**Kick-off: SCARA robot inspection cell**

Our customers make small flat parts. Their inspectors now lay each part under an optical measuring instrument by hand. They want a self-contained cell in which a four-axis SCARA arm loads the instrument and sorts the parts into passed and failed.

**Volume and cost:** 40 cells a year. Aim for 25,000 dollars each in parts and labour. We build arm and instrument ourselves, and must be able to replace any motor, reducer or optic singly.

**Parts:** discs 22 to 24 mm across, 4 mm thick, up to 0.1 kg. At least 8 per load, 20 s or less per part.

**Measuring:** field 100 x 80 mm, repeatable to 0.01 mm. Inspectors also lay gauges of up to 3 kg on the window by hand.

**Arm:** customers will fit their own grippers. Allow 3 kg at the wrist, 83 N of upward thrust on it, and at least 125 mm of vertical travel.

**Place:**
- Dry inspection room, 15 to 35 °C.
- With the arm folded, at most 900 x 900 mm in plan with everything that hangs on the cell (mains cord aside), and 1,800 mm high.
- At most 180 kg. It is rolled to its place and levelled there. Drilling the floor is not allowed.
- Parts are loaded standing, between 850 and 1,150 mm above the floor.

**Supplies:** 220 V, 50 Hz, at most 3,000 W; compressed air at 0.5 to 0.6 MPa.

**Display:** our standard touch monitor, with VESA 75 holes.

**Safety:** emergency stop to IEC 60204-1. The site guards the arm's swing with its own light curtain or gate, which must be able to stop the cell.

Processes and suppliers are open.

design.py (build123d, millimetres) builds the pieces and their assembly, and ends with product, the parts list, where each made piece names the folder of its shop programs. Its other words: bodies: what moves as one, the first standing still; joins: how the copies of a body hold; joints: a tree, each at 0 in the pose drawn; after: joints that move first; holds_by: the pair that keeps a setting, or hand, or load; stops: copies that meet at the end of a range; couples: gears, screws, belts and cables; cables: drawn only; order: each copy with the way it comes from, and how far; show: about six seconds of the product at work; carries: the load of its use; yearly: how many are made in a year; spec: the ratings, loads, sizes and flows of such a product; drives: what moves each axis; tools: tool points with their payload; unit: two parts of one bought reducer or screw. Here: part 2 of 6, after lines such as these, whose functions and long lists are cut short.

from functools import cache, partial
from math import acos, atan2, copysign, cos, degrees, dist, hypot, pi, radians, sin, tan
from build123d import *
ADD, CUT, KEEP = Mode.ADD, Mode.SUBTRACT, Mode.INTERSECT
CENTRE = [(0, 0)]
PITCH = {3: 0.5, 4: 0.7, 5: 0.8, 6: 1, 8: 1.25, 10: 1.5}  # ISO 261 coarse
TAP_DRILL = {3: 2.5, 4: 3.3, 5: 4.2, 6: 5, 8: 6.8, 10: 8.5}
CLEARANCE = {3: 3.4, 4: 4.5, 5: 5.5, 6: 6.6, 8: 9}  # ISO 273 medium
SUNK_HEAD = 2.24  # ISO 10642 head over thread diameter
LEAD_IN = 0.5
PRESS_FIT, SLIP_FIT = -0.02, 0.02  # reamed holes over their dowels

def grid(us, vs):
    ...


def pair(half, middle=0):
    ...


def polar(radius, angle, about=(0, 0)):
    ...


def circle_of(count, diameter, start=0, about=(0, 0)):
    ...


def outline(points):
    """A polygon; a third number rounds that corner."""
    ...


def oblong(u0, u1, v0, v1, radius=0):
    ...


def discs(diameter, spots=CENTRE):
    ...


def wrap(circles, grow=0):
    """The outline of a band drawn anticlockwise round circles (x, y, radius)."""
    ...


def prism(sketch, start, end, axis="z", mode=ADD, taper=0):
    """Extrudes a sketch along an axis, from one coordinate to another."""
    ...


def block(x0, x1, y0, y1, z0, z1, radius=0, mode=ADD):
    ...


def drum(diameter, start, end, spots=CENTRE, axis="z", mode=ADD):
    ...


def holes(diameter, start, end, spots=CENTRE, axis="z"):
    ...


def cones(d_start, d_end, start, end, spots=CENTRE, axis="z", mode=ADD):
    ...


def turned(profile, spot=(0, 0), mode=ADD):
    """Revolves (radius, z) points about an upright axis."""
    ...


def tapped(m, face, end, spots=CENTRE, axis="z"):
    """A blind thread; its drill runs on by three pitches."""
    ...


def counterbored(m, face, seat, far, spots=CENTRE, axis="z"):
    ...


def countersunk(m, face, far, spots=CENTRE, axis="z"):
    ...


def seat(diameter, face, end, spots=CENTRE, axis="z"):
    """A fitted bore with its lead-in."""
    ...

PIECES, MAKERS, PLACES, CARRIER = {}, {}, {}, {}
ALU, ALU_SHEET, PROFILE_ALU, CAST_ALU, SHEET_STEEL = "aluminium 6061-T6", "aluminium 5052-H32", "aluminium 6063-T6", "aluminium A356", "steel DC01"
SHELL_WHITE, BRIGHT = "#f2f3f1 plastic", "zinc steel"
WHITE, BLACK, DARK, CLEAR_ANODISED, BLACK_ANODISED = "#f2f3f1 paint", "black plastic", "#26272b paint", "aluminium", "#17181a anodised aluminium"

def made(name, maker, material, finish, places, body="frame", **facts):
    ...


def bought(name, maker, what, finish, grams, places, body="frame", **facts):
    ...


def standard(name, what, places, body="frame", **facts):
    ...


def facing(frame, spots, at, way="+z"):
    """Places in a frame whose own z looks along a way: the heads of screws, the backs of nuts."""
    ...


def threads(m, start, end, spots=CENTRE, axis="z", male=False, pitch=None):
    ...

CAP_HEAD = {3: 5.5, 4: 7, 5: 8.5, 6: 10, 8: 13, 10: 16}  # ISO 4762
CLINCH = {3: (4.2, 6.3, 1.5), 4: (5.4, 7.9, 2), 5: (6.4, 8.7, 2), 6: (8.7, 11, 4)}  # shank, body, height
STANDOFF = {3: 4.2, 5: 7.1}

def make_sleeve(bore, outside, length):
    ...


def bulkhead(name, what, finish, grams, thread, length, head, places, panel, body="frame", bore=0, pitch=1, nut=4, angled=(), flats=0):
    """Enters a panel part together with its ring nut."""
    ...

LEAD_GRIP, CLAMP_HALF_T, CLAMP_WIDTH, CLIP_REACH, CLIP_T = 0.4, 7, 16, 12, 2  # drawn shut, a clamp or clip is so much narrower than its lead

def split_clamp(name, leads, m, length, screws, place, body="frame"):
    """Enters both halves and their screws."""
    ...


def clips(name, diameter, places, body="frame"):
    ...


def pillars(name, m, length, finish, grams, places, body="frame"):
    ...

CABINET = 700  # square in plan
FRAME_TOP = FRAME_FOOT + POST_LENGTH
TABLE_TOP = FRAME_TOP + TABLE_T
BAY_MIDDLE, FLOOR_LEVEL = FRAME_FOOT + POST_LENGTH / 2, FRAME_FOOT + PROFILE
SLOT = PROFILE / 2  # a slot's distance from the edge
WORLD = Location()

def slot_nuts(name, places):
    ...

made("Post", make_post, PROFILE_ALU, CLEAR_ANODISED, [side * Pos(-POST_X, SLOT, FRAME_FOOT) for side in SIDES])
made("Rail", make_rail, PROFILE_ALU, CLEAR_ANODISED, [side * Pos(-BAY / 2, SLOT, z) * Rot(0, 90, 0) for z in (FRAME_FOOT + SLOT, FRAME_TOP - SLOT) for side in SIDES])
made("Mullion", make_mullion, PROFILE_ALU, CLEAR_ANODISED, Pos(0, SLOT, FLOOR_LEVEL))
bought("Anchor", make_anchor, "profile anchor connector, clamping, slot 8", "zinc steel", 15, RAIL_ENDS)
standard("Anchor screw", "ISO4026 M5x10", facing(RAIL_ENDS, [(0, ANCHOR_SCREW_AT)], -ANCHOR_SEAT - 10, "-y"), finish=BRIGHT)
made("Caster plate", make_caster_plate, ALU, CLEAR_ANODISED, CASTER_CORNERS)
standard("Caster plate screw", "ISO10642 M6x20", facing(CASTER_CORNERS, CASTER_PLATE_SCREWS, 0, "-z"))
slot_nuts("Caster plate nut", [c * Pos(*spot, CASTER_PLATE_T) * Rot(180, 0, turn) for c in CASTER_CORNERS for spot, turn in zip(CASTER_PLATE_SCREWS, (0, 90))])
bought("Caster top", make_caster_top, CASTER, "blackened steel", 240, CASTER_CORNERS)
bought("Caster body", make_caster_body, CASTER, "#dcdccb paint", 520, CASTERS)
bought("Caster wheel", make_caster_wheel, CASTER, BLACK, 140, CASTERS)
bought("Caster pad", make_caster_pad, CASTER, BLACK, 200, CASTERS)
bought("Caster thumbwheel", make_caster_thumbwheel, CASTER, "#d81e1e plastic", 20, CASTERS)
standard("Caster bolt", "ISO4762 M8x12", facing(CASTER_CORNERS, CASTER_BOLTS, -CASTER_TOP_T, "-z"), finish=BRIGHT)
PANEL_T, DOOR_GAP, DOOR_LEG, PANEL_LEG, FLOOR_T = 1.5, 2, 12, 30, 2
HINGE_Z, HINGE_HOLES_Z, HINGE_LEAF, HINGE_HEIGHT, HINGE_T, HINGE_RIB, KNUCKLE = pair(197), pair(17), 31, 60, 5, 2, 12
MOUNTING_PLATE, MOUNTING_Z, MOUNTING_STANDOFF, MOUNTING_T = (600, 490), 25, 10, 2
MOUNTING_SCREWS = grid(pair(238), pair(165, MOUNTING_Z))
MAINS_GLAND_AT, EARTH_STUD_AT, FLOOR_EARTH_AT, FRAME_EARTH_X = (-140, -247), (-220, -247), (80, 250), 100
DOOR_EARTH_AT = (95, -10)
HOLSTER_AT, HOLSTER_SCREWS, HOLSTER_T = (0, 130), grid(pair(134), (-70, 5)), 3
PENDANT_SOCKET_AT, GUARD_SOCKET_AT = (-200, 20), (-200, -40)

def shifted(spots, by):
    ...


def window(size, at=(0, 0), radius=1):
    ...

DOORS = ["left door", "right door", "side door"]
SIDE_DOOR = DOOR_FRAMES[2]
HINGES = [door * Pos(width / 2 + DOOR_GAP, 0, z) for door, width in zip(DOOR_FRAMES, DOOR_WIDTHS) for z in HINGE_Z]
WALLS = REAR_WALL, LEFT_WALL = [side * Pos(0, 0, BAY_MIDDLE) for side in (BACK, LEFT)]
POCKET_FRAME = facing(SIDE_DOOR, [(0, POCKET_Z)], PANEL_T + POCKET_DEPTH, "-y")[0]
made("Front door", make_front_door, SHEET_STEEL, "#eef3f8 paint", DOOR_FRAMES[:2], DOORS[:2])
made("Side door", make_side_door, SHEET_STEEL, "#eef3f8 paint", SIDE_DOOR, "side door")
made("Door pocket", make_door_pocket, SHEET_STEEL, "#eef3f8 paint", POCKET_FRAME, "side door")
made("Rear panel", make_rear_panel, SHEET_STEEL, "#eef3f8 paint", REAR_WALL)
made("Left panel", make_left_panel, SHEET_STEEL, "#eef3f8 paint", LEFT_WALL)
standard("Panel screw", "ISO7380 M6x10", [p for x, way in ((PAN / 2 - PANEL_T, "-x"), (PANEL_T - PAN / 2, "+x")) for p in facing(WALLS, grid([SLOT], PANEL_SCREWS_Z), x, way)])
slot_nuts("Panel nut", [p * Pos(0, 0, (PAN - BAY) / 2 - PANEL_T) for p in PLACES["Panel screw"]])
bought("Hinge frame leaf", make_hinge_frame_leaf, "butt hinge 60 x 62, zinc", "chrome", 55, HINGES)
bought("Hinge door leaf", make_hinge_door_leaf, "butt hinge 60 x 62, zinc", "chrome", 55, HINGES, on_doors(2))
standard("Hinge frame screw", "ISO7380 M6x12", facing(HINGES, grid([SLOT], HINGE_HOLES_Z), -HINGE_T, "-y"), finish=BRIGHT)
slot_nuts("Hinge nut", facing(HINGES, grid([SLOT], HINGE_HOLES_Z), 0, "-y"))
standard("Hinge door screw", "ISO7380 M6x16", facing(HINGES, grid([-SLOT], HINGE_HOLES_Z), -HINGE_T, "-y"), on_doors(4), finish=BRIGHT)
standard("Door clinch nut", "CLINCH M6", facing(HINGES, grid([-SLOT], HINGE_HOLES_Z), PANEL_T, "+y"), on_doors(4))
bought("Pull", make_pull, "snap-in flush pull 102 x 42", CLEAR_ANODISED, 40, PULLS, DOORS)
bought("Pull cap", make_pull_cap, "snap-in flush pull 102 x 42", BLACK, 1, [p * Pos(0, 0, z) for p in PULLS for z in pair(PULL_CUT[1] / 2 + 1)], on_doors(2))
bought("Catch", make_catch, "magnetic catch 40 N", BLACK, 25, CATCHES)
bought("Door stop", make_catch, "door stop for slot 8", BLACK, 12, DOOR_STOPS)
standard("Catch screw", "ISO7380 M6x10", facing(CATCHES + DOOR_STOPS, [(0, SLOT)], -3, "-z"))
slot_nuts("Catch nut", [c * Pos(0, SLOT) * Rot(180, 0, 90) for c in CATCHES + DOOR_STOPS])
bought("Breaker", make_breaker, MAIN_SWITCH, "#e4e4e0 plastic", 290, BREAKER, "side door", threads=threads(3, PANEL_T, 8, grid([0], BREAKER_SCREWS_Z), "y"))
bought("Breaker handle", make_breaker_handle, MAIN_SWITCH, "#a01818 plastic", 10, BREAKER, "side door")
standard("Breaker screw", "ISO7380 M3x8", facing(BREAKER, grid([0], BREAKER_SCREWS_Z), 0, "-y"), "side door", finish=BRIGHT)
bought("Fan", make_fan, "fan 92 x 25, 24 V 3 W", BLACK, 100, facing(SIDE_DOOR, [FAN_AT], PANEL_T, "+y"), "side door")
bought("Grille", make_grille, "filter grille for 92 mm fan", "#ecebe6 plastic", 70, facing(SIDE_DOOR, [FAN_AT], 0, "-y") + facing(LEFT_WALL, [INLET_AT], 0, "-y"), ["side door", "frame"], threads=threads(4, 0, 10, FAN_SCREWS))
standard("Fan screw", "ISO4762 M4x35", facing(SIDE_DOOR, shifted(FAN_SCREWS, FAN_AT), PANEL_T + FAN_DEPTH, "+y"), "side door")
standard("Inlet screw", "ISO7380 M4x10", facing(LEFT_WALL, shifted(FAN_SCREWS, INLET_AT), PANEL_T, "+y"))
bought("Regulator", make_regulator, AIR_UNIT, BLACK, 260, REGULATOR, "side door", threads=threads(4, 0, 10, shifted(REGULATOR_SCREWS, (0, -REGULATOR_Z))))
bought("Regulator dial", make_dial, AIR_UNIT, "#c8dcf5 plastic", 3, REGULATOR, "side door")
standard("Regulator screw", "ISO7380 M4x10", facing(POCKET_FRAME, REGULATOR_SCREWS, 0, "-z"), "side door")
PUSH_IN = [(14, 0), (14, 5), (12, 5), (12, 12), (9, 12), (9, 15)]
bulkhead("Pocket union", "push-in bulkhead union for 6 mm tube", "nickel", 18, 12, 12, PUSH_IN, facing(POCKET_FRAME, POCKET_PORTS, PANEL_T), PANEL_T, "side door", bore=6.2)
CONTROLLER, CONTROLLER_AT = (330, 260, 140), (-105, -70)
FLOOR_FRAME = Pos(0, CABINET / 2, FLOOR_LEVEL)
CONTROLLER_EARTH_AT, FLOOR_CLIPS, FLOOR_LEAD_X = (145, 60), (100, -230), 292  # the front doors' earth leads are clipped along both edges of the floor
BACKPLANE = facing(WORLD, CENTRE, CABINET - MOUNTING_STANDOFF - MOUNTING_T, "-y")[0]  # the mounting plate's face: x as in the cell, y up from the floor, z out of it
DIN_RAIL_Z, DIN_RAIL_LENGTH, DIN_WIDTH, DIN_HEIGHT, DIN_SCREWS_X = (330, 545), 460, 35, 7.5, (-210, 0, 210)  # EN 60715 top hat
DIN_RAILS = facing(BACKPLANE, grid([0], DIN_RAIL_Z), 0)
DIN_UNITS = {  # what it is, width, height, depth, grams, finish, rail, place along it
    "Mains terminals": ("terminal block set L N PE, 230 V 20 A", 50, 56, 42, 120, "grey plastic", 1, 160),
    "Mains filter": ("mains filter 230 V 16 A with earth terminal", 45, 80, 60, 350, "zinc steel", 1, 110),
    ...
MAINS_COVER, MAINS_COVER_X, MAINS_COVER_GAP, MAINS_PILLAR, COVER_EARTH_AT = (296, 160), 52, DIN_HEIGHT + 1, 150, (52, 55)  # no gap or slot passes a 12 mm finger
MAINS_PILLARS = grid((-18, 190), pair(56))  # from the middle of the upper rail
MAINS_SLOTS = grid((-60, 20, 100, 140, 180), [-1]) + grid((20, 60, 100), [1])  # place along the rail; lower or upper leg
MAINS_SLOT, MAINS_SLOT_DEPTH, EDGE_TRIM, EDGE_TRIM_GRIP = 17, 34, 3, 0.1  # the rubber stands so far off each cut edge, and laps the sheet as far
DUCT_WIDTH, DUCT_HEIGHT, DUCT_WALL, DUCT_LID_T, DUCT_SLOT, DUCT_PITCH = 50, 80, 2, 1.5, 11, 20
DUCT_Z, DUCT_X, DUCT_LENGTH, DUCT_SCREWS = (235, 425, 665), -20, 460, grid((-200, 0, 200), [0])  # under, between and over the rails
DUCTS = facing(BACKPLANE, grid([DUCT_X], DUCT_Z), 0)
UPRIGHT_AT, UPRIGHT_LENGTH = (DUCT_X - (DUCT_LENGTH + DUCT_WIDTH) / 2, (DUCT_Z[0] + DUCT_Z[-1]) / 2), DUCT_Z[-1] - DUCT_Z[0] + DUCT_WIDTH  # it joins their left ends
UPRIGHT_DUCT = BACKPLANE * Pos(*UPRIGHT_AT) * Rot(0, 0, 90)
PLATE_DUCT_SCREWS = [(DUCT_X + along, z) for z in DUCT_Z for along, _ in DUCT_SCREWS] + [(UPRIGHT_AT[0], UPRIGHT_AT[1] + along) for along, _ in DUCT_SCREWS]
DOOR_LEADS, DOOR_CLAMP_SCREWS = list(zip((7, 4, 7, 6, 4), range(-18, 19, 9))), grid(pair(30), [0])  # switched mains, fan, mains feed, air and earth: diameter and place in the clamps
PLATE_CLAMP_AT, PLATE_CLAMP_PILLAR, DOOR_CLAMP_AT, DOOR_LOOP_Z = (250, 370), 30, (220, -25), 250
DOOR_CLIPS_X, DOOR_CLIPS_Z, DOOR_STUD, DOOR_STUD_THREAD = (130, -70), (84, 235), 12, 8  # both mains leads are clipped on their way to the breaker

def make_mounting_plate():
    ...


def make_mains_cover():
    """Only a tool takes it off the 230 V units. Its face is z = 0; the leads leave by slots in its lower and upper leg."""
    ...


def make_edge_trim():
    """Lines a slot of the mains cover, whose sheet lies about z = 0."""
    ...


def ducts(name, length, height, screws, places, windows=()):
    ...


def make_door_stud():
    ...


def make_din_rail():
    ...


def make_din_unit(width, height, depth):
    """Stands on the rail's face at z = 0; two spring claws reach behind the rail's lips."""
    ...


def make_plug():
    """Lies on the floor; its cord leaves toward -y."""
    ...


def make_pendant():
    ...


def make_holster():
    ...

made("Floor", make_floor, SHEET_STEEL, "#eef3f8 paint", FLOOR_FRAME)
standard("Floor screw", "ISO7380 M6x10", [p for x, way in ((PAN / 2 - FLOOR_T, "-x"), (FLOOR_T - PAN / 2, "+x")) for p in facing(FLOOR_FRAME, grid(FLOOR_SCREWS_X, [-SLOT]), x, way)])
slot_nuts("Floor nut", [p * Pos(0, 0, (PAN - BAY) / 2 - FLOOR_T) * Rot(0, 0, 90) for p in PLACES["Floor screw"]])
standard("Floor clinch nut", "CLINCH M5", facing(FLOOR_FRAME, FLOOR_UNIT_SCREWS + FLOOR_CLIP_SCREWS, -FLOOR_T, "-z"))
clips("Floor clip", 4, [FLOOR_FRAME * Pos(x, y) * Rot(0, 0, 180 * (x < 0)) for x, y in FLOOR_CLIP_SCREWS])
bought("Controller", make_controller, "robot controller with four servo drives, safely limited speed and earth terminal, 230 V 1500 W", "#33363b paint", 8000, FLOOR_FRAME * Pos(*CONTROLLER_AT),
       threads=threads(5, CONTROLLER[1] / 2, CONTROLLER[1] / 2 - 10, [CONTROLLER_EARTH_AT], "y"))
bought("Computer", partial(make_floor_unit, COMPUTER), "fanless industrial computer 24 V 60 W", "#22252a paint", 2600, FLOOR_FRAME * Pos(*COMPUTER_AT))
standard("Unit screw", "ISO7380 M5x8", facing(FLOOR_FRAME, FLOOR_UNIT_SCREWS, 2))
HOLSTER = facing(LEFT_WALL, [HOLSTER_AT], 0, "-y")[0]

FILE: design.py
bought("Holster", make_holster, "wall holster for the teach pendant", BLACK, 180, HOLSTER)
standard("Holster screw", "ISO7380 M5x8", facing(HOLSTER, HOLSTER_SCREWS, HOLSTER_T))
standard("Holster nut", "CLINCH M5", facing(HOLSTER, HOLSTER_SCREWS, -PANEL_T, "-z"))
bought("Pendant", make_pendant, "teach pendant 24 V with stop button and enabling switch", "#44474d plastic", 1100, HOLSTER * Pos(0, 0, HOLSTER_T + 0.5))
M23, M12 = [(27, 0), (27, 3), (23, 3), (23, 5), (26, 5), (26, 11), (23, 11), (23, 29), (19, 31)], [(15, 0), (15, 2), (12, 2), (12, 6)]
bulkhead("Pendant socket", "keyed M23 pendant connector, 17 poles, with plug", "nickel", 100, 23, 10, M23, facing(LEFT_WALL, [PENDANT_SOCKET_AT], 0, "-y"), PANEL_T)
bulkhead("Guard socket", "keyed M12 socket, 8 poles, for a light curtain or gate switch", "nickel", 12, 12, 12, M12, facing(LEFT_WALL, [GUARD_SOCKET_AT], 0, "-y"), PANEL_T)
standard("Mounting standoff", f"STANDOFF M5x{MOUNTING_STANDOFF}", facing(REAR_WALL, MOUNTING_SCREWS, 0, "+y"))
made("Mounting plate", make_mounting_plate, "galvanised steel DX51D", "zinc steel", BACKPLANE)
standard("Mounting screw", "ISO7380 M5x10", facing(BACKPLANE, shifted(MOUNTING_SCREWS, (0, BAY_MIDDLE)), 0))
standard("DIN rail nut", "CLINCH M4", facing(BACKPLANE, grid(DIN_SCREWS_X, DIN_RAIL_Z), -MOUNTING_T, "-z"))
standard("Duct nut", "CLINCH M4", facing(BACKPLANE, PLATE_DUCT_SCREWS, -MOUNTING_T, "-z"))
ducts("Cross duct", DUCT_LENGTH, DUCT_HEIGHT, DUCT_SCREWS, DUCTS)
ducts("Upright duct", UPRIGHT_LENGTH, DUCT_HEIGHT, DUCT_SCREWS, UPRIGHT_DUCT, [z - UPRIGHT_AT[1] for z in DUCT_Z])
bought("DIN rail", make_din_rail, "DIN rail 35 x 7.5 x 460", "zinc steel", 160, DIN_RAILS)
standard("DIN rail screw", "ISO7380 M4x6", facing(DIN_RAILS, grid(DIN_SCREWS_X, [0]), 1))
for unit, (what, *size, grams, finish, rail, along) in DIN_UNITS.items():
    bought(unit, partial(make_din_unit, *size), what, finish, grams, DIN_RAILS[rail] * Pos(along, 0, DIN_HEIGHT))
standard("Mains pillar nut", "CLINCH M5", facing(DIN_RAILS[1], MAINS_PILLARS, -MOUNTING_T, "-z"))
pillars("Mains pillar", 5, MAINS_PILLAR, "zinc steel", 65, facing(DIN_RAILS[1], MAINS_PILLARS, 0))
made("Mains cover", make_mains_cover, "galvanised steel DX51D", "zinc steel", DIN_RAILS[1] * Pos(MAINS_COVER_X, 0, MAINS_PILLAR + PANEL_T) * Rot(180, 0, 0))
bought("Edge trim", make_edge_trim, "self-gripping rubber edge trim for 1.5 mm sheet", "black rubber", 3,
       [DIN_RAILS[1] * Pos(x, side * (MAINS_COVER[1] - PANEL_T) / 2, MAINS_COVER_GAP + MAINS_SLOT_DEPTH) * Rot(-90, 0, 0) for x, side in MAINS_SLOTS], material="rubber EPDM")
standard("Mains cover screw", "ISO7380 M5x10", facing(DIN_RAILS[1], MAINS_PILLARS, MAINS_PILLAR + PANEL_T))
bulkhead("Mains gland", "cable gland M20 with strain relief", BLACK, 12, 20, 9, [(26, 0), (26, 5), (22, 5), (22, 10), (24, 10), (24, 22), (16, 27)], facing(REAR_WALL, [MAINS_GLAND_AT], 0, "-y"), PANEL_T, bore=10, pitch=1.5)
bought("Mains plug", make_plug, "mains plug 250 V 16 A with earth", BLACK, 50, Pos(-MAINS_GLAND_AT[0], CABINET + 130))
PLATE_CLAMP, DOOR_CLAMP = BACKPLANE * Pos(*PLATE_CLAMP_AT, PLATE_CLAMP_PILLAR + CLAMP_HALF_T), facing(SIDE_DOOR, [DOOR_CLAMP_AT], PANEL_T + DOOR_STUD + CLAMP_HALF_T, "+y")[0]
DOOR_CLIPS = [place * Rot(0, 0, turn) for z, turn in zip(DOOR_CLIPS_Z, (90, -90)) for place in facing(SIDE_DOOR, grid(DOOR_CLIPS_X, [z]), PANEL_T + DOOR_STUD, "+y")]
standard("Clamp pillar nut", "CLINCH M5", facing(BACKPLANE, shifted(DOOR_CLAMP_SCREWS, PLATE_CLAMP_AT), -MOUNTING_T, "-z"))
pillars("Clamp pillar", 5, PLATE_CLAMP_PILLAR, "zinc steel", 12, facing(BACKPLANE, shifted(DOOR_CLAMP_SCREWS, PLATE_CLAMP_AT), 0))
split_clamp("Door lead clamp", DOOR_LEADS, 5, 20, DOOR_CLAMP_SCREWS, PLATE_CLAMP)
bought("Door stud", make_door_stud, "tapped weld stud M5 x 12, ISO 13918 IT", "steel", 4, facing(DOOR_CLAMP, DOOR_CLAMP_SCREWS, -CLAMP_HALF_T - DOOR_STUD) + facing(DOOR_CLIPS, CENTRE, -DOOR_STUD), "side door",
       material="mild steel S235", threads=threads(5, DOOR_STUD, DOOR_STUD - DOOR_STUD_THREAD))
split_clamp("Door lead clamp", DOOR_LEADS, 5, 20, DOOR_CLAMP_SCREWS, DOOR_CLAMP, "side door")
clips("Door clip", 7, DOOR_CLIPS, "side door")

# ---------------------------------------------------------------- Robot: axes and levels (z from the underside of its foot)
ROBOT_AT, RISER_HEIGHT = (213, 595), 155
LINK_1, LINK_2, TOOL_OFFSET = 225, 175, 193
SHOULDER_POSE, ELBOW_POSE, TOOL_HEADING = -38, -88, 180
SHOULDER_LIMIT, ELBOW_LIMIT, LIFT_UP, LIFT_STROKE = 132, 141, 38, 150
DECK_Z, ADAPTER_Z, J1_FACE_Z = 166, 158, 168
ARM_Z, ARM_T = 184, 40
FOREARM_Z, FOREARM_FLOOR, J2_PAD, SKIRT = 234, 10, 12, 36
COVER_Z, COVER_TOP, TOWER_TOP = FOREARM_Z + SKIRT, 416, 436
QUILL_Z, QUILL_LENGTH, QUILL_D, QUILL_BORE, QUILL_LEAD = 126, 350, 16, 11, 16
CAST_STOCK, DRAFT = 2.5, 1.5
BASE = Pos(*ROBOT_AT, TABLE_TOP + RISER_HEIGHT)
ARM = BASE * Rot(0, 0, SHOULDER_POSE)
FOREARM = ARM * Pos(LINK_1) * Rot(0, 0, ELBOW_POSE)
WRIST = FOREARM * Pos(LINK_2)
TOOL = WRIST * Rot(0, 0, TOOL_HEADING - SHOULDER_POSE - ELBOW_POSE)
QUILL_AT = (LINK_2, 0)
DOWN = Rot(180, 0, 0)

# ---------------------------------------------------------------- Riser
FOOT_BOLTS, FOOT_DOWELS = grid((-108, 27), pair(60)), grid([12], pair(60))
DOWEL_TIGHT, DOWEL_FREE, DOWEL_SLOT_DEPTH = 6 + PRESS_FIT, 6 + SLIP_FIT, 10
RISER_X, RISER_HALF, RISER_PLATE_T = (-145, 46), 70, 12
RISER_TUBE, RISER_TUBE_WALL, RISER_TUBE_R, RISER_TUBE_X = (180, 90), 5, 8, -49.5
RISER_BOLTS, DRIVER_HOLE = grid((-126, -5), pair(60)), 14  # a bolt and its driver pass through the top plate, under the robot's foot
RISER_TUBE_LENGTH = RISER_HEIGHT - 2 * RISER_PLATE_T


def make_riser_foot():
    with BuildPart() as part:
        block(*RISER_X, *pair(RISER_HALF), 0, RISER_PLATE_T, 5)
        holes(CLEARANCE[8], 0, RISER_PLATE_T, RISER_BOLTS)
        holes(12, 0, RISER_PLATE_T, [(RISER_TUBE_X, 0)])  # vent
    return part.part


def make_riser_tube():
    with BuildPart() as part:
        prism(window(RISER_TUBE, radius=RISER_TUBE_R), 0, RISER_TUBE_LENGTH)
        prism(window([size - 2 * RISER_TUBE_WALL for size in RISER_TUBE], radius=RISER_TUBE_R - RISER_TUBE_WALL), 0, RISER_TUBE_LENGTH, mode=CUT)
    return part.part


def make_riser_top():
    with BuildPart() as part:
        block(*RISER_X, *pair(RISER_HALF), 0, RISER_PLATE_T, 5)
        holes(8, 0, RISER_PLATE_T, FOOT_BOLTS)
        holes(DRIVER_HOLE, 0, RISER_PLATE_T, RISER_BOLTS)
        seat(DOWEL_TIGHT, RISER_PLATE_T, 0, FOOT_DOWELS)
    return part.part


made("Riser foot", make_riser_foot, ALU, WHITE, BASE * Pos(0, 0, -RISER_HEIGHT))
made("Riser tube", make_riser_tube, ALU, WHITE, BASE * Pos(RISER_TUBE_X, 0, RISER_PLATE_T - RISER_HEIGHT))
made("Riser top", make_riser_top, ALU, WHITE, BASE * Pos(0, 0, -RISER_PLATE_T))
standard("Riser bolt", "ISO4762 M8x25", facing(BASE, RISER_BOLTS, RISER_PLATE_T - RISER_HEIGHT), finish="blackened steel")
standard("Foot dowel", "ISO2338 6x20", facing(BASE, FOOT_DOWELS, -RISER_PLATE_T))

# ---------------------------------------------------------------- Servo motors and strain-wave reducers
SERVO_FRAMES = {60: dict(corner=79, pilot=50, pilot_t=3, bolt=5, bolts=circle_of(4, 70, 45), flange=7, shaft=30, encoder=27),
                40: dict(corner=54, pilot=30, pilot_t=2.5, bolt=4, bolts=circle_of(2, 46, 45), flange=6, shaft=25, encoder=22)}
SERVOS = {"J1": dict(size=60, shaft=14, stator=72, brake=0, seal=24, grams=(800, 300, 100), what="AC servo motor 400 W 1.27 N m with absolute encoder and oil seal"),
          "J2": dict(size=60, shaft=11, stator=53, brake=0, seal=22, grams=(540, 190, 100), what="AC servo motor 200 W 0.64 N m with absolute encoder and oil seal"),
          "J3": dict(size=40, shaft=8, stator=50, brake=30, seal=0, grams=(310, 100, 60), what="AC servo motor 100 W 0.32 N m with absolute encoder and 24 V holding brake"),
          "J4": dict(size=40, shaft=8, stator=50, brake=0, seal=0, grams=(310, 100, 60), what="AC servo motor 100 W 0.32 N m with absolute encoder")}
REDUCERS = {"J1": dict(size=20, flange=93, flange_t=10, bolts=circle_of(6, 82), bolt=5, body=72, length=36, output=58, cup=50, spigot=56, screws=circle_of(8, 32), screw=6, grams=(620, 270, 90)),
            "J2": dict(size=17, flange=79, flange_t=8, bolts=circle_of(6, 71), bolt=4, body=63, length=34, output=48, cup=43, spigot=50, screws=circle_of(6, 27), screw=5, grams=(430, 190, 60))}
REDUCER_RATIO, SHAFT_FLAT, WAVE_SCREW_Z, O_RING_CORD = 50, 0.5, 15.5, 1.5
PILOT_SEAL = 1.4  # a corner groove for a cord of 1, which keeps the grease of J1 from running out past its motor
SHAFT_SEAL_T, SEAL_LIP = 7, 0.2  # DIN 3760 A; the motors of J1 and J2 are walls of their reducers' grease rooms


def servo_section(size, z0, z1):
    frame = SERVO_FRAMES[size]
    with BuildSketch() as section:
        Rectangle(size, size)
        Circle(frame["corner"] / 2, mode=KEEP)
    prism(section.sketch, z0, z1)
    behind = min(z1, -frame["flange"])
    for u, v in frame["bolts"]:
        prism(wrap([(u, v, frame["bolt"]), (1.3 * u, 1.3 * v, frame["bolt"] + 3)]), z0, behind, mode=CUT)


def make_stator(axis):
    """Mounting face at z = 0, shaft toward +z."""
    servo = SERVOS[axis]
    frame = SERVO_FRAMES[servo["size"]]
    with BuildPart() as part:
        servo_section(servo["size"], -servo["stator"], 0)
        drum(frame["pilot"] - 0.02, 0, frame["pilot_t"])
        holes(CLEARANCE[frame["bolt"]], -frame["flange"], 0, frame["bolts"])
        holes(servo["shaft"] + 0.06, -servo["stator"], frame["pilot_t"])
        holes(servo["size"] / 2 + 1, 7.95 - servo["stator"], -7.95)
        if servo["seal"]:
            holes(servo["seal"], frame["pilot_t"] - SHAFT_SEAL_T, frame["pilot_t"])
    return part.part


def make_shaft_seal(axis):
    """Its open side and lip face the grease, toward +z."""
    shaft, rim = SERVOS[axis]["shaft"] / 2, SERVOS[axis]["seal"] / 2
    with BuildPart() as part:
        turned([(shaft + 0.6, 0), (rim, 0), (rim, SHAFT_SEAL_T), (rim - 1.5, SHAFT_SEAL_T), (rim - 1.5, 1.5), (shaft + 2, 1.5), (shaft + 2, 6), (shaft + 0.8, 6), (shaft - SEAL_LIP, 5), (shaft + 0.6, 3)])
    return part.part


def make_rotor(axis):
    servo = SERVOS[axis]
    reach = SERVO_FRAMES[servo["size"]]["shaft"]
    with BuildPart() as part:
        drum(servo["shaft"], -servo["stator"] - servo["brake"] - 8, reach)
        chamfer(part.edges().group_by(Axis.Z)[-1], LEAD_IN)
        drum(servo["size"] / 2, 8 - servo["stator"], -8)
        block(servo["shaft"] / 2 - SHAFT_FLAT, servo["shaft"], *pair(servo["shaft"]), 5, reach, mode=CUT)
    return part.part


def make_brake(axis):
    servo = SERVOS[axis]
    back = -servo["stator"] - servo["brake"]
    with BuildPart() as part:
        servo_section(servo["size"], back, -servo["stator"])
        holes(servo["shaft"] + 0.5, back, -servo["stator"])
    return part.part


def make_encoder(axis):
    servo = SERVOS[axis]
    face = -servo["stator"] - servo["brake"]
    back = face - SERVO_FRAMES[servo["size"]]["encoder"]
    with BuildPart() as part:
        drum(servo["size"] - 4, back, face)
        fillet(part.edges().group_by(Axis.Z)[0], 3)
        holes(servo["shaft"] + 0.5, face - 9, face)
        block(-servo["size"] / 2 - 5, 0, -9, 9, back + 4, back + 16, 1)  # keyed sockets for power and encoder
        holes(servo["shaft"] + 0.5, face - 9, face)
    return part.part


def servo(axis, place, body):
    facts = SERVOS[axis]
    frame = SERVO_FRAMES[facts["size"]]
    stator, rotor, encoder = facts["grams"]
    bought(f"{axis} stator", partial(make_stator, axis), facts["what"], "#2a2c30 paint", stator, place, body)
    bought(f"{axis} rotor", partial(make_rotor, axis), facts["what"], "steel", rotor, place, f"{axis} rotor")
    bought(f"{axis} encoder", partial(make_encoder, axis), facts["what"], BLACK, encoder, place, body)
    if facts["seal"]:
        bought(f"{axis} shaft seal", partial(make_shaft_seal, axis), facts["what"], "black rubber", 3, place * Pos(0, 0, frame["pilot_t"] - SHAFT_SEAL_T), body, material="rubber FKM")
    if facts["brake"]:
        bought(f"{axis} brake", partial(make_brake, axis), facts["what"], "steel", 200, place, body)
    standard(f"{axis} motor screw", f"ISO4762 M{frame['bolt']}x{16 if frame['bolt'] == 5 else 12}", facing(place, frame["bolts"], -frame["flange"], "-z"), body)


def race(radius, z, play=0.0):
    """The vee of a roller or ball race, upward along a bore."""
    return [(radius + play, z - 2 - play), (radius + 1.5 + play, z - 0.5 - play), (radius + 1.5 + play, z + 0.5 + play), (radius + play, z + 2 + play)]


def make_circular_spline(axis):
    """With the outer ring of the crossed roller bearing; mounting face at z = 0, output toward +z."""
    r = REDUCERS[axis]
    top, groove = r["length"] - 2, r["spigot"] / 2 + 1.2
    with BuildPart() as part:
        turned([(r["cup"] / 2 + 0.1, -2), (r["spigot"] / 2 - 0.3, -2), (r["spigot"] / 2 - 0.01, -1.7), (r["spigot"] / 2 - 0.01, 0), (groove, 0), (groove, 1.15), (groove + 2.1, 1.15), (groove + 2.1, 0),
                (r["flange"] / 2, 0), (r["flange"] / 2, r["flange_t"]), (r["body"] / 2, r["flange_t"]), (r["body"] / 2, top), (r["output"] / 2 + 0.03, top),
                *race(r["output"] / 2, top - 6, 0.03)[::-1], (r["output"] / 2 + 0.03, 12), (r["cup"] / 2 + 0.1, 12)])
        holes(CLEARANCE[r["bolt"]] if axis == "J1" else r["bolt"], 0, r["flange_t"], r["bolts"])
    return part.part


def make_flexspline(axis):
    """The cup with the output flange, which is the crossed roller bearing's inner ring."""
    r = REDUCERS[axis]
    floor = r["length"] - 12
    with BuildPart() as part:
        turned([(r["cup"] / 2 - 1, 2), (r["cup"] / 2, 2), (r["cup"] / 2, floor), (r["output"] / 2 - 0.01, floor), *race(r["output"] / 2 - 0.01, r["length"] - 8),
                (r["output"] / 2 - 0.01, r["length"]), (0, r["length"]), (0, floor), (r["cup"] / 2 - 1, floor)])
        holes(r["screw"], r["length"] - 11, r["length"], r["screws"])
    return part.part


def make_wave_generator(axis):
    r, shaft = REDUCERS[axis], SERVOS[axis]["shaft"]
    with BuildPart() as part:
        turned([(shaft / 2, 2), (r["cup"] / 2 - 1.05, 2), (r["cup"] / 2 - 1.05, 11), (shaft / 2 + 6, 11), (shaft / 2 + 6, 20), (shaft / 2, 20)])
        for along in "xy":
            holes(4, 0, shaft / 2 + 6, [(0, WAVE_SCREW_Z)], along)
    return part.part


def reducer(axis, place, fixed, output):
    r, shaft = REDUCERS[axis], SERVOS[axis]["shaft"]
    what = f"strain wave reducer size {r['size']}, {REDUCER_RATIO}:1, with crossed roller bearing and lip seal"
    bought(f"{axis} circular spline", partial(make_circular_spline, axis), what, "blackened steel", r["grams"][0], place, fixed, threads=[] if axis == "J1" else threads(r["bolt"], 0, r["flange_t"], r["bolts"]))
    bought(f"{axis} flexspline", partial(make_flexspline, axis), what, "steel", r["grams"][1], place, output, threads=threads(r["screw"], r["length"], r["length"] - 11, r["screws"]))
    bought(f"{axis} wave generator", partial(make_wave_generator, axis), what, "steel", r["grams"][2], place, f"{axis} rotor",
           threads=[t for along in "xy" for t in threads(4, shaft / 2, shaft / 2 + 6, [(0, WAVE_SCREW_Z)], along)])
    standard(f"{axis} wave screw", "ISO4026 M4x5", facing(place, [(0, WAVE_SCREW_Z)], shaft / 2 - SHAFT_FLAT + 5, "+x") + facing(place, [(0, WAVE_SCREW_Z)], shaft / 2 + 5, "+y"), f"{axis} rotor")
    standard(f"{axis} O-ring", f"ORING {r['spigot'] + 3}x{O_RING_CORD}", place * Pos(0, 0, 0.575), fixed, material="rubber NBR")


# ---------------------------------------------------------------- Base and J1
BASE_BACK, BASE_HALF, BASE_WALL, BASE_COLLAR, BASE_CEILING = -135, 49, 6, 57, 150
FOOT_T, FOOT_NOSE, FOOT_SPOT_FACE = 12, 45, 15
ADAPTER_D, ADAPTER_SCREWS, BASE_BORE = 108, circle_of(8, 97, 22.5), 84
DECK_X, DECK_SCREWS, DECK_WINDOW, CONDUIT_X, PLATE_T = (BASE_BACK, -67), grid((-126, -74), pair(39)), (-129, -76, -30, 30), -106, 2
REAR_WINDOW, REAR_PLATE_Z, REAR_SCREWS = (-34, 34, 30, 137), (16, 150), grid(pair(39), (26, 140))
STOP_RADIUS_1, STOP_ANGLE_1, STOP_SLEEVE, BUFFER_1 = 64, 152, 6, 26  # the buffer meets a head at 133 degrees, and is solid before the arm reaches the conduit's fitting
BASE_STOPS = [polar(STOP_RADIUS_1, angle) for angle in pair(STOP_ANGLE_1)]
COLLAR_SCREW, COLLAR_THREAD = Rot(0, 0, -15) * Pos(BASE_COLLAR, 0, 153.5) * Rot(0, 90, 0), 9  # it blanks a thread for the user's cable clip
POWER_SOCKET, SIGNAL_SOCKET, BASE_USER_AT, BASE_UNIONS, BASE_EARTH_AT = (-16, 54), (16, 54), (-21, 82), grid((0, 21), [82]), (0, 36)
BATTERY_BOARD, BATTERY_BOARD_Z, BATTERY_BOARD_HOLES, BOARD_T = (62, 40), 114, grid(pair(26), pair(15)), 1.6
CELL_HOLDER_PEGS = [(-23.25, 6), (23.25, -6)]  # holder for one AA cell
CONDUIT_D, CONDUIT_THREAD, CONDUIT_BORE = 34, 36, 28

HARNESS = {"J2 motor": (6, (-1, 8)), "J3 motor": (6, (8, -2)), "J4 motor": (6, (-6, -6)), "J2 encoder": (3, (-7, 9)), "J3 encoder": (3, (11, 4)), "J4 encoder": (3, (7, -9)),
           "user": (4, (6, 7)), "lamp and button": (3, (0, 0)), "vacuum": (4, (-9, 3)), "earth": (3, (2, -9))}  # diameter and place in the conduit


def base_room(prints=0):
    """What the sand core leaves open, with its prints running out through foot, back and deck."""
    inside = BASE_HALF - BASE_WALL
    with BuildPart() as room:
        prism(outline([(BASE_BACK + BASE_WALL, -inside, 6), (inside, -inside, inside - 0.5), (inside, inside, inside - 0.5), (BASE_BACK + BASE_WALL, inside, 6)]), -6 - prints, BASE_CEILING)
        fillet(room.edges().group_by(Axis.Z)[-1], 3)
        drum(BASE_BORE - 2 * CAST_STOCK, BASE_CEILING - 5, DECK_Z + 6 + prints)
        block(*DECK_WINDOW, BASE_CEILING - 5, DECK_Z + 6 + prints, 12)
        prism(oblong(*REAR_WINDOW, 6), BASE_BACK + 10, BASE_BACK - 6 - prints, "x")
    return room.part


def base_skin():
    """Parted on y = 0, with stock on foot, back and deck."""
    low, high, back = -CAST_STOCK - 1.5, DECK_Z + CAST_STOCK + 1.5, BASE_BACK - CAST_STOCK - 1.5
    with BuildPart() as skin:
        turned([(0, low), (BASE_HALF - 0.2, low), (BASE_HALF - 0.2, 118, 40), (BASE_COLLAR, 146, 20), (BASE_COLLAR, high), (0, high)])
        block(back, 0, *pair(BASE_HALF), low, high)
        with BuildPart(mode=Mode.PRIVATE) as foot:
            for side in pair(RISER_HALF):
                prism(oblong(back, FOOT_NOSE + 1, low, FOOT_T + 3.5), 0, side, "y", taper=DRAFT)
            prism(outline([(back - 9, -RISER_HALF), (FOOT_NOSE - 1, -RISER_HALF, 10), (FOOT_NOSE - 1, RISER_HALF, 10), (back - 9, RISER_HALF)]), low, FOOT_T + 4, mode=KEEP)
        add(foot.part)
        fillet([e for e in skin.edges() if FOOT_T < e.center().Z < FOOT_T + 4 and abs(abs(e.center().Y) - BASE_HALF) < 0.01 and e.length > 100], 3)
        with BuildPart(mode=Mode.PRIVATE) as drafted:
            for side in pair(RISER_HALF + 1):
                prism(oblong(back, 2 * BASE_COLLAR, low, high), 0, side, "y", taper=DRAFT)
        add(drafted.part, mode=KEEP)
    return skin.part


def base_casting():
    with BuildPart() as casting:
        add(base_skin())
        add(base_room(), mode=CUT)
    return casting.part


def dowel_slot():
    """Clocks the foot, and gives room along the line between the two dowels"""
    x, y = FOOT_DOWELS[1]
    return wrap([(x, end, DOWEL_FREE / 2) for end in pair(1, y)])


def make_base():
    with BuildPart() as collar_hole:
        turned([(0, 0), (SUNK_HEAD * 2, 0), (2, 2 - SUNK_HEAD * 2), (2, -COLLAR_THREAD), (TAP_DRILL[4] / 2, -COLLAR_THREAD), (TAP_DRILL[4] / 2, -COLLAR_THREAD - 3 * PITCH[4]), (0, -COLLAR_THREAD - 3 * PITCH[4])])
    with BuildPart() as part:
        add(base_casting())
        block(BASE_BACK, 2 * BASE_COLLAR, *pair(RISER_HALF + 1), 0, DECK_Z, mode=KEEP)
        seat(ADAPTER_D, DECK_Z, ADAPTER_Z)
        holes(BASE_BORE, BASE_CEILING - 5, ADAPTER_Z)
        tapped(4, ADAPTER_Z, ADAPTER_Z - 9, ADAPTER_SCREWS)
        tapped(4, DECK_Z, DECK_Z - 8, DECK_SCREWS)
        holes(10, DECK_Z, BASE_CEILING, BASE_STOPS)
        holes(4, BASE_BACK, BASE_BACK + 9, REAR_SCREWS, "x")
        holes(CLEARANCE[8], 0, FOOT_T, FOOT_BOLTS)
        holes(FOOT_SPOT_FACE, FOOT_T, FOOT_T + 4, FOOT_BOLTS)
        seat(DOWEL_FREE, 0, FOOT_T + 4, FOOT_DOWELS[:1])
        prism(dowel_slot(), 0, DOWEL_SLOT_DEPTH, mode=CUT)
        add(COLLAR_SCREW * collar_hole.part, mode=CUT)
    return part.part


def adapter_profile():
    pilot, spigot, t = SERVO_FRAMES[60]["pilot"] / 2, REDUCERS["J1"]["spigot"] / 2, J1_FACE_Z - ADAPTER_Z
    rim = ADAPTER_D / 2 - 0.08
    return [(pilot + PILOT_SEAL, 0), (rim - LEAD_IN, 0), (rim, LEAD_IN), (rim, t - LEAD_IN), (rim - LEAD_IN, t), (spigot + LEAD_IN, t), (spigot, t - LEAD_IN), (spigot, t - 2.5), (pilot, t - 2.5), (pilot, PILOT_SEAL)]


def make_motor_adapter():
    t = J1_FACE_Z - ADAPTER_Z
    with BuildPart() as part:
        turned(adapter_profile())
        holes(5, 0, t, SERVO_FRAMES[60]["bolts"] + REDUCERS["J1"]["bolts"])
        counterbored(4, t, t - 4.5, 0, ADAPTER_SCREWS)
    return part.part


def make_deck_plate():
    with BuildPart() as part:
        block(*DECK_X, *pair(BASE_HALF - 1), 0, PLATE_T, 3)
        holes(CONDUIT_THREAD + 0.4, 0, PLATE_T, [(CONDUIT_X, 0)])
        holes(CLEARANCE[4], 0, PLATE_T, DECK_SCREWS)
    return part.part


def make_connector_plate():
    with BuildPart() as part:
        prism(oblong(*pair(BASE_HALF - 1), *REAR_PLATE_Z, 3), -PLATE_T, 0, "x")
        holes(CLEARANCE[4], -PLATE_T, 0, REAR_SCREWS, "x")
        holes(23.3, -PLATE_T, 0, [POWER_SOCKET, SIGNAL_SOCKET], "x")
        holes(12.2, -PLATE_T, 0, BASE_UNIONS + [BASE_USER_AT], "x")
        holes(CLINCH[5][0], -PLATE_T, 0, [BASE_EARTH_AT], "x")
        holes(STANDOFF[3], -PLATE_T, 0, shifted(BATTERY_BOARD_HOLES, (0, BATTERY_BOARD_Z)), "x")
    return part.part


def make_board(size, screws):
    with BuildPart() as part:
        prism(window(size, radius=2), 0, BOARD_T)
        holes(3.2, 0, BOARD_T, screws)
    return part.part


def make_battery_board():
    """Keeps the four encoders' turn counts while the supply is off"""
    with BuildPart() as part:
        add(make_board(BATTERY_BOARD, BATTERY_BOARD_HOLES))
        holes(2.6, 0, BOARD_T, CELL_HOLDER_PEGS)
    return part.part


J1_MOTOR, J1_REDUCER = BASE * Pos(0, 0, ADAPTER_Z), BASE * Pos(0, 0, J1_FACE_Z)
BATTERY_FRAME = facing(BASE, [(0, BATTERY_BOARD_Z)], BASE_BACK - PLATE_T + 8, "+x")[0]
made("Base", make_base, CAST_ALU, WHITE, BASE)
standard("Foot bolt", "ISO4762 M8x22", facing(BASE, FOOT_BOLTS, FOOT_T), finish="blackened steel")
standard("Collar screw", "ISO10642 M4x8", BASE * COLLAR_SCREW, finish="blackened steel")
made("Motor adapter", make_motor_adapter, ALU, BLACK_ANODISED, J1_MOTOR)
standard("Adapter screw", "ISO4762 M4x12", facing(BASE, ADAPTER_SCREWS, J1_FACE_Z - 4.5))
servo("J1", J1_MOTOR, "frame")
standard("Pilot O-ring", "ORING 49.8x1", J1_MOTOR * Pos(0, 0, 0.41), material="rubber NBR")
reducer("J1", J1_REDUCER, "frame", "arm")
PLACES["J1 flexspline"] = [ARM * Pos(0, 0, J1_FACE_Z)]  # its bolt circle turns with the first arm
standard("J1 reducer screw", "ISO4762 M5x18", facing(J1_REDUCER, REDUCERS["J1"]["bolts"], REDUCERS["J1"]["flange_t"]))
bought("Stop spacer", partial(make_sleeve, 10.5, 18, STOP_SLEEVE), "steel spacer 10.5 x 18 x 6", "blackened steel", 8, facing(BASE, BASE_STOPS, DECK_Z))
standard("Base stop", "ISO4762 M10x25", facing(BASE, BASE_STOPS, DECK_Z + STOP_SLEEVE), finish="blackened steel")
made("Deck plate", make_deck_plate, SHEET_STEEL, WHITE, BASE * Pos(0, 0, DECK_Z))
standard("Deck screw", "ISO4762 M4x8", facing(BASE, DECK_SCREWS, DECK_Z + PLATE_T), finish=BRIGHT)
bulkhead("Base conduit fitting", "conduit fitting NW29, M36", BLACK, 45, CONDUIT_THREAD, 10, [(46, 0), (46, 13), (43, 15), (43, 32), (40, 35), (CONDUIT_D + 0.4, 35), (CONDUIT_D + 0.4, 8)],
         facing(BASE, [(CONDUIT_X, 0)], DECK_Z + PLATE_T), PLATE_T, bore=CONDUIT_BORE, pitch=1.5, nut=5, flats=43)
made("Connector plate", make_connector_plate, "galvanised steel DX51D", "zinc steel", BASE * Pos(BASE_BACK))
standard("Connector plate screw", "ISO7380 M4x8", facing(BASE, REAR_SCREWS, BASE_BACK - PLATE_T, "-x"))
PLUG_TURN, PLUG_REACH = Pos(0, 0, 20) * Rot(0, 0, -35) * Rot(-90, 0, 0), 32
for name, what, spot, cord in (("Power socket", "power connector, 19 poles, 250 V 10 A", POWER_SOCKET, 10), ("Signal socket", "signal connector, 26 poles", SIGNAL_SOCKET, 8)):
    bulkhead(name, f"keyed M23 {what}, with angled plug", "nickel", 110, 23, 10, M23, facing(BASE, [spot], BASE_BACK - PLATE_T, "-x"), PLATE_T, bore=12,
             angled=(PLUG_TURN, [(17, 0), (17, PLUG_REACH - 3), (14, PLUG_REACH)], (cord, PLUG_REACH - 8)))
bulkhead("Base union", "plain push-in bulkhead union for 4 mm tube", "nickel", 18, 12, 12, PUSH_IN, facing(BASE, BASE_UNIONS, BASE_BACK - PLATE_T, "-x"), PLATE_T, bore=4.2)
bulkhead("Base user socket", "keyed M12 user socket, 17 poles", "nickel", 12, 12, 12, M12, facing(BASE, [BASE_USER_AT], BASE_BACK - PLATE_T, "-x"), PLATE_T)
standard("Battery standoff", "STANDOFF M3x8", facing(BATTERY_FRAME, BATTERY_BOARD_HOLES, -8))
made("Battery board", make_battery_board, "FR4", "green", BATTERY_FRAME)
standard("Battery board screw", "ISO7380 M3x6", facing(BATTERY_FRAME, BATTERY_BOARD_HOLES, BOARD_T))

# ---------------------------------------------------------------- Earth studs
USER_EARTH_AT, TABLE_EARTH_AT = (34, -26), (120, 150)
EARTH_STUDS = (facing(REAR_WALL, [EARTH_STUD_AT], PANEL_T, "+y") + facing(POCKET_FRAME, [DOOR_EARTH_AT], 0, "-z") + facing(BASE, [BASE_EARTH_AT], BASE_BACK - PLATE_T, "-x")
               + facing(LEFT_WALL, [EARTH_STUD_AT], PANEL_T, "+y") + facing(FLOOR_FRAME, [FLOOR_EARTH_AT], 0) + facing(FOREARM, [USER_EARTH_AT], COVER_TOP, "-z")
               + facing(PLACES["Mains cover"], [COVER_EARTH_AT], 0, "-z"))
EARTH_BODIES = ["frame", "side door", "frame", "frame", "frame", "forearm", "frame"]
FRAME_EARTH = Pos(FRAME_EARTH_X, CABINET - SLOT, FLOOR_LEVEL) * Rot(0, 0, 90)
slot_nuts("Frame earth nut", FRAME_EARTH)  # its teeth cut through the anodised skin
bought("Frame earth lug", partial(make_sleeve, 6.4, 12, 1), "earth ring terminal M6", "tin", 0.7, FRAME_EARTH)
standard("Frame earth screw", "ISO7380 M6x10", FRAME_EARTH * Pos(0, 0, 1))
standard("Earth nut", "CLINCH M5", EARTH_STUDS, EARTH_BODIES)
bought("Earth lug", partial(make_sleeve, 5.3, 10, 1), "earth ring terminal M5", "tin", 0.5, facing(EARTH_STUDS, CENTRE, CLINCH[5][2]), EARTH_BODIES)
standard("Earth screw", "ISO7380 M5x6", facing(EARTH_STUDS, CENTRE, CLINCH[5][2] + 1), EARTH_BODIES)
DOOR_EARTHS = facing(HINGES[1:3], [(-SLOT, HINGE_HOLES_Z[0])], PANEL_T + CLINCH[6][2], "+y")  # on a clinch nut of each front door's lower hinge
bought("Door earth lug", partial(make_sleeve, 6.4, 12, 1), "earth ring terminal M6", "tin", 0.7, DOOR_EARTHS, DOORS[:2])
standard("Door earth nut", "ISO4035 M6", facing(DOOR_EARTHS, CENTRE, 1), DOORS[:2])
TABLE_EARTH = facing(WORLD, [TABLE_EARTH_AT], FRAME_TOP, "-z")[0]  # on a masked spot under the console
bought("Table earth lug", partial(make_sleeve, 5.3, 10, 1), "earth ring terminal M5", "tin", 0.5, TABLE_EARTH)
standard("Table earth screw", "ISO7380 M5x10", TABLE_EARTH * Pos(0, 0, 1))
CONTROLLER_EARTH = facing(PLACES["Controller"], [CONTROLLER_EARTH_AT], CONTROLLER[1] / 2, "+y")[0]
bought("Controller earth lug", partial(make_sleeve, 5.3, 10, 1), "earth ring terminal M5", "tin", 0.5, CONTROLLER_EARTH)
standard("Controller earth screw", "ISO7380 M5x8", CONTROLLER_EARTH * Pos(0, 0, 1))

# ---------------------------------------------------------------- First arm (z from its underside)
ARM_HUBS, ARM_PARTING = [(0, 0, 52), (LINK_1, 0, 47)], ARM_T - 4
ELBOW_AT = (LINK_1, 0)
J1_OUTPUT = J1_FACE_Z + REDUCERS["J1"]["length"] - ARM_Z
J2_OUTPUT = FOREARM_Z - REDUCERS["J2"]["length"] - ARM_Z
J1_HEADS, J2_HEADS, HEAD_RECESS, OUTPUT_PILOT = J1_OUTPUT + 9, J2_OUTPUT - 7, 48, 1.5
ARM_CAP_D, ARM_CAP_T, ARM_CAP_SCREWS = 66, 3, circle_of(3, 57, 60)
ARM_POCKETS_X, ARM_RIB, ARM_ROOF = [(78, 119), (124, 165)], 5, 7
STOP_RADIUS_2, STOP_ANGLE_2, BUFFER_2 = 55, 160, 21  # the buffer meets a head at 142 degrees
ARM_STOPS = [polar(STOP_RADIUS_2, angle, ELBOW_AT) for angle in pair(STOP_ANGLE_2)]


def arm_casting():
    """Parted under the round of its top edge; the underside has stock."""
    with BuildPart() as casting:
        prism(wrap(ARM_HUBS), ARM_PARTING, -CAST_STOCK, taper=DRAFT)
        prism(wrap(ARM_HUBS), ARM_PARTING, ARM_T, taper=DRAFT)
        fillet(casting.edges().group_by(Axis.Z)[-1], 3)
        for x0, x1 in ARM_POCKETS_X:
            for side in (-1, 1):
                prism(oblong(x0, x1, side * ARM_RIB / 2, side * 42, 7), -CAST_STOCK, ARM_T - ARM_ROOF, mode=CUT, taper=2)
        fillet(casting.edges().filter_by_position(Axis.Z, ARM_T - ARM_ROOF - 0.1, ARM_T - ARM_ROOF + 0.1), 3)
        cones(REDUCERS["J1"]["body"] - 1, REDUCERS["J1"]["body"] - 3, -CAST_STOCK, J1_OUTPUT - 4, mode=CUT)
        cones(HEAD_RECESS - 5, HEAD_RECESS - 6, -CAST_STOCK, J2_HEADS - CAST_STOCK, [ELBOW_AT], mode=CUT)
        for z in (J1_OUTPUT - 4, J2_HEADS - CAST_STOCK):
            fillet(casting.edges().filter_by_position(Axis.Z, z - 0.01, z + 0.01).filter_by(GeomType.CIRCLE), 3)
    return casting.part


def make_first_arm():
    j1, j2 = REDUCERS["J1"], REDUCERS["J2"]
    with BuildPart() as part:
        add(arm_casting())
        split(bisect_by=Plane.XY)
        seat(j1["body"] + 4, 0, J1_OUTPUT - OUTPUT_PILOT)
        seat(j1["output"], J1_OUTPUT - OUTPUT_PILOT, J1_OUTPUT)
        holes(ARM_CAP_D + 0.4, ARM_T, ARM_T - ARM_CAP_T)
        holes(HEAD_RECESS, ARM_T, J1_HEADS)
        holes(CLEARANCE[j1["screw"]], J1_OUTPUT, J1_HEADS, j1["screws"])
        tapped(3, ARM_T - ARM_CAP_T, ARM_T - ARM_CAP_T - 7, ARM_CAP_SCREWS)
        holes(j2["body"] + 4, ARM_T, J2_OUTPUT + OUTPUT_PILOT, [ELBOW_AT])
        seat(j2["output"], J2_OUTPUT + OUTPUT_PILOT, J2_OUTPUT, [ELBOW_AT])
        holes(ARM_CAP_D + 0.4, 0, ARM_CAP_T, [ELBOW_AT])
        holes(HEAD_RECESS, 0, J2_HEADS, [ELBOW_AT])
        holes(CLEARANCE[j2["screw"]], J2_HEADS, J2_OUTPUT, shifted(j2["screws"], ELBOW_AT))
        tapped(3, ARM_CAP_T, ARM_CAP_T + 7, shifted(ARM_CAP_SCREWS, ELBOW_AT))
        tapped(10, 0, 22, [(STOP_RADIUS_1, 0)])
        tapped(8, ARM_T, ARM_T - 14, ARM_STOPS)
    return part.part


def make_arm_cap():
    with BuildPart() as part:
        drum(ARM_CAP_D, 0, ARM_CAP_T)
        countersunk(3, ARM_CAP_T, 0, ARM_CAP_SCREWS)
    return part.part


def buffered_stop(name, m, length, buffer, places, body):
    """A cap screw with a urethane sleeve stretched over its knurled head"""
    standard(f"{name} stop", f"ISO4762 M{m}x{length}", places, body, finish="blackened steel")
    bought(f"{name} buffer", partial(make_sleeve, CAP_HEAD[m] - 0.5, buffer, m), f"urethane buffer sleeve {buffer} x {m}, 90 Shore A", "black rubber", m / 2 - 1.5, places, body, material="TPU")


ARM_FOOT = ARM * Pos(0, 0, ARM_Z)
ARM_CAPS = [ARM_FOOT * Pos(0, 0, ARM_T - ARM_CAP_T), ARM_FOOT * Pos(*ELBOW_AT, ARM_CAP_T) * DOWN]
made("First arm", make_first_arm, CAST_ALU, WHITE, ARM_FOOT, "arm")
standard("J1 output screw", "ISO4762 M6x18", facing(ARM_FOOT, REDUCERS["J1"]["screws"], J1_HEADS), "arm")
standard("J2 output screw", "ISO4762 M5x16", facing(ARM_FOOT, shifted(REDUCERS["J2"]["screws"], ELBOW_AT), J2_HEADS, "-z"), "arm")
made("Arm cap", make_arm_cap, ALU_SHEET, WHITE, ARM_CAPS, "arm")
standard("Arm cap screw", "ISO10642 M3x8", facing(ARM_CAPS, ARM_CAP_SCREWS, ARM_CAP_T), "arm")
buffered_stop("Arm", 10, 20, BUFFER_1, facing(ARM_FOOT, [(STOP_RADIUS_1, 0)], 0, "-z"), "arm")
standard("Elbow stop", "ISO4762 M8x12", facing(ARM_FOOT, ARM_STOPS, ARM_T), "arm", finish="blackened steel")

# ---------------------------------------------------------------- Forearm casting and J2
FOREARM_HEEL, FOREARM_NOSE, FOREARM_FLANK = (2, 56), (LINK_2, 54), 390  # centre and radius of each end; radius of the sides
FOREARM_WALL = 7
J3_MOTOR_AT, J4_MOTOR_AT, LAYSHAFT_AT = (60, -23), (56, 23), (108.2, 22)  # centres for belts of 354, 216 and 273
J3_PLATE_Z, J4_PLATE_Z, BEARING_PLATE_Z, NUT_PLATE_Z = 288, 309, 267, 284
MOTOR_PLATE_T, BEARING_PLATE_T, NUT_PLATE_T, BEARING_EAR_T = 6, 22, 10, 14
J3_BOSSES, J4_BOSSES, BEARING_BOSSES = [(32, -48), (92, -48)], [(31, 48), (79, 50)], [(96, 49.5), (124, 47.5)]
NUT_BOSSES = [(166, -39), (214, 0), (166, 39)]
NUT_DOWELS, NUT_DOWEL, DOWEL_DEPTH = [polar(39.5, angle, QUILL_AT) for angle in pair(55)], 5, 11  # reamed in the set-up that bores the spline nut's seat
FOREARM_EARTH_AT, FOREARM_EARTH_Z = (118, -44), 256
USER_PILLARS, PILLAR_FACE = [(3, -36), (3, 36), (96, -16)], 14  # they carry the user plate and the conduit
COVER_SCREWS = grid([146], pair(51)) + grid([-41], pair(22))
BOSSES = [(J3_BOSSES, J3_PLATE_Z), (J4_BOSSES, J4_PLATE_Z), (BEARING_BOSSES, BEARING_PLATE_Z), (NUT_BOSSES + NUT_DOWELS, NUT_PLATE_Z), (COVER_SCREWS, COVER_Z), ([FOREARM_EARTH_AT], FOREARM_EARTH_Z)]
BOSS_D, BOSS_FACE, BOSS_BERTH, J2_PAD_D = 10.5, 11.5, 13, 80
NUT_RING, NUT_FLANGE, NUT_FLANGE_T, NUT_SCREWS = 48, 64, 6, circle_of(6, 56, 30)  # 16 mm ball screw spline
SPLINE_COVER_SCREWS = grid([LINK_2 + 4], pair(42)) + [(110, 0)]


def forearm_plan(inward=0):
    """Two round ends joined by tangent arcs, drawn in all round."""
    (heel, heel_r), (nose, nose_r) = FOREARM_HEEL, FOREARM_NOSE
    a, b, span = FOREARM_FLANK - heel_r, FOREARM_FLANK - nose_r, nose - heel
    heel_angle, nose_angle = 180 - degrees(acos((a * a + span * span - b * b) / (2 * a * span))), degrees(acos((b * b + span * span - a * a) / (2 * b * span)))
    with BuildSketch() as plan:
        with BuildLine():
            back = CenterArc((heel, 0), heel_r - inward, heel_angle, 360 - 2 * heel_angle)
            front = CenterArc((nose, 0), nose_r - inward, -nose_angle, 2 * nose_angle)
            TangentArc(back @ 1, front @ 0, tangent=back % 1)
            TangentArc(front @ 1, back @ 0, tangent=front % 1)
        make_face()
    return plan.sketch

def forearm_casting():
    """Parted at its underside; z from there. Underside, rim, motor pad and bosses have stock."""
    slope, rim = tan(radians(DRAFT)), SKIRT + CAST_STOCK
    wall_middle = forearm_plan(FOREARM_WALL - 1).wire()
    with BuildPart() as casting:
        prism(forearm_plan(-CAST_STOCK * slope), -CAST_STOCK, rim, taper=DRAFT)
        prism(forearm_plan(FOREARM_WALL), rim, FOREARM_FLOOR, mode=CUT, taper=DRAFT)
        fillet(casting.edges().filter_by_position(Axis.Z, FOREARM_FLOOR - 0.1, FOREARM_FLOOR + 0.1), 3)
        cones(J2_PAD_D + 5, J2_PAD_D + 4, FOREARM_FLOOR - 1, J2_PAD + CAST_STOCK)
        cones(PILLAR_FACE + 1, PILLAR_FACE - 1, FOREARM_FLOOR - 1, J2_PAD + CAST_STOCK, USER_PILLARS)
        for spots, z in BOSSES:
            top = z - FOREARM_Z + CAST_STOCK
            cones(BOSS_D + 2 * slope * top, BOSS_D, 1, top, spots)
            for spot in spots:  # a web ties each boss to the wall
                tie = wall_middle.closest_points(Vector(spot))[0]
                if dist(spot, (tie.X, tie.Y)) > 4:
                    prism(wrap([(*spot, 4.5), (tie.X, tie.Y, 4.5)]), 1, min(rim, top - CAST_STOCK - 2), taper=DRAFT)
        for spot, bore in (((0, 0), SERVO_FRAMES[60]["pilot"]), (QUILL_AT, NUT_RING)):
            cones(bore - 7, bore - 5, -CAST_STOCK, J2_PAD + CAST_STOCK, [spot], mode=CUT)
    return casting.part


def make_forearm():
    with BuildPart() as part:
        add(forearm_casting())
        split(bisect_by=Plane.XY)
        with BuildSketch() as rim:
            add(oblong(-60, 240, -70, 70))
            for spots, z in BOSSES:
                if z > COVER_Z:
                    add(discs(BOSS_BERTH, spots), mode=CUT)
        prism(rim.sketch, SKIRT, SKIRT + CAST_STOCK + 1, mode=CUT)
        holes(J2_PAD_D, J2_PAD, J2_PAD + CAST_STOCK + 1)
        prism(belt_berth(), J2_PAD, NUT_PLATE_Z - FOREARM_Z + CAST_STOCK + 1, mode=CUT)
        for spots, z in BOSSES:
            top = z - FOREARM_Z
            holes(BOSS_FACE, top, top + CAST_STOCK + 1, spots)
            tapped(4, top, top - 10, [spot for spot in spots if spot not in NUT_DOWELS])
        seat(NUT_DOWEL + PRESS_FIT, NUT_PLATE_Z - FOREARM_Z, NUT_PLATE_Z - FOREARM_Z - DOWEL_DEPTH, NUT_DOWELS)
        holes(PILLAR_FACE, J2_PAD, J2_PAD + CAST_STOCK + 1, USER_PILLARS)
        holes(6, 0, J2_PAD, USER_PILLARS)
        seat(SERVO_FRAMES[60]["pilot"], J2_PAD, 0)
        seat(REDUCERS["J2"]["spigot"], 0, 1)
        holes(5, 0, J2_PAD, SERVO_FRAMES[60]["bolts"])
        counterbored(4, J2_PAD, J2_PAD - 4.5, 0, REDUCERS["J2"]["bolts"])
        seat(NUT_RING, 0, FOREARM_FLOOR, [QUILL_AT])
        holes(4, 0, FOREARM_FLOOR, shifted(NUT_SCREWS, QUILL_AT))
        holes(8, 0, FOREARM_FLOOR, [(STOP_RADIUS_2, 0)])
        tapped(3, 0, 6, SPLINE_COVER_SCREWS)
    return part.part


FOREARM_FOOT = FOREARM * Pos(0, 0, FOREARM_Z)
made("Forearm", make_forearm, CAST_ALU, WHITE, FOREARM_FOOT, "forearm")
servo("J2", FOREARM_FOOT * Pos(0, 0, J2_PAD) * DOWN, "forearm")
reducer("J2", FOREARM_FOOT * DOWN, "forearm", "arm")
PLACES["J2 flexspline"] = [ARM * Pos(*ELBOW_AT, FOREARM_Z) * DOWN]  # its bolt circle turns with the first arm
standard("J2 reducer screw", "ISO4762 M4x14", facing(FOREARM_FOOT, REDUCERS["J2"]["bolts"], J2_PAD - 4.5), "forearm")
bought("Forearm earth lug", partial(make_sleeve, 4.3, 8, 1), "earth ring terminal M4", "tin", 0.4, facing(FOREARM, [FOREARM_EARTH_AT], FOREARM_EARTH_Z), "forearm")
standard("Forearm earth screw", "ISO7380 M4x8", facing(FOREARM, [FOREARM_EARTH_AT], FOREARM_EARTH_Z + 1), "forearm")
buffered_stop("Forearm", 8, 10, BUFFER_2, facing(FOREARM_FOOT, [(STOP_RADIUS_2, 0)], 0, "-z"), "forearm")
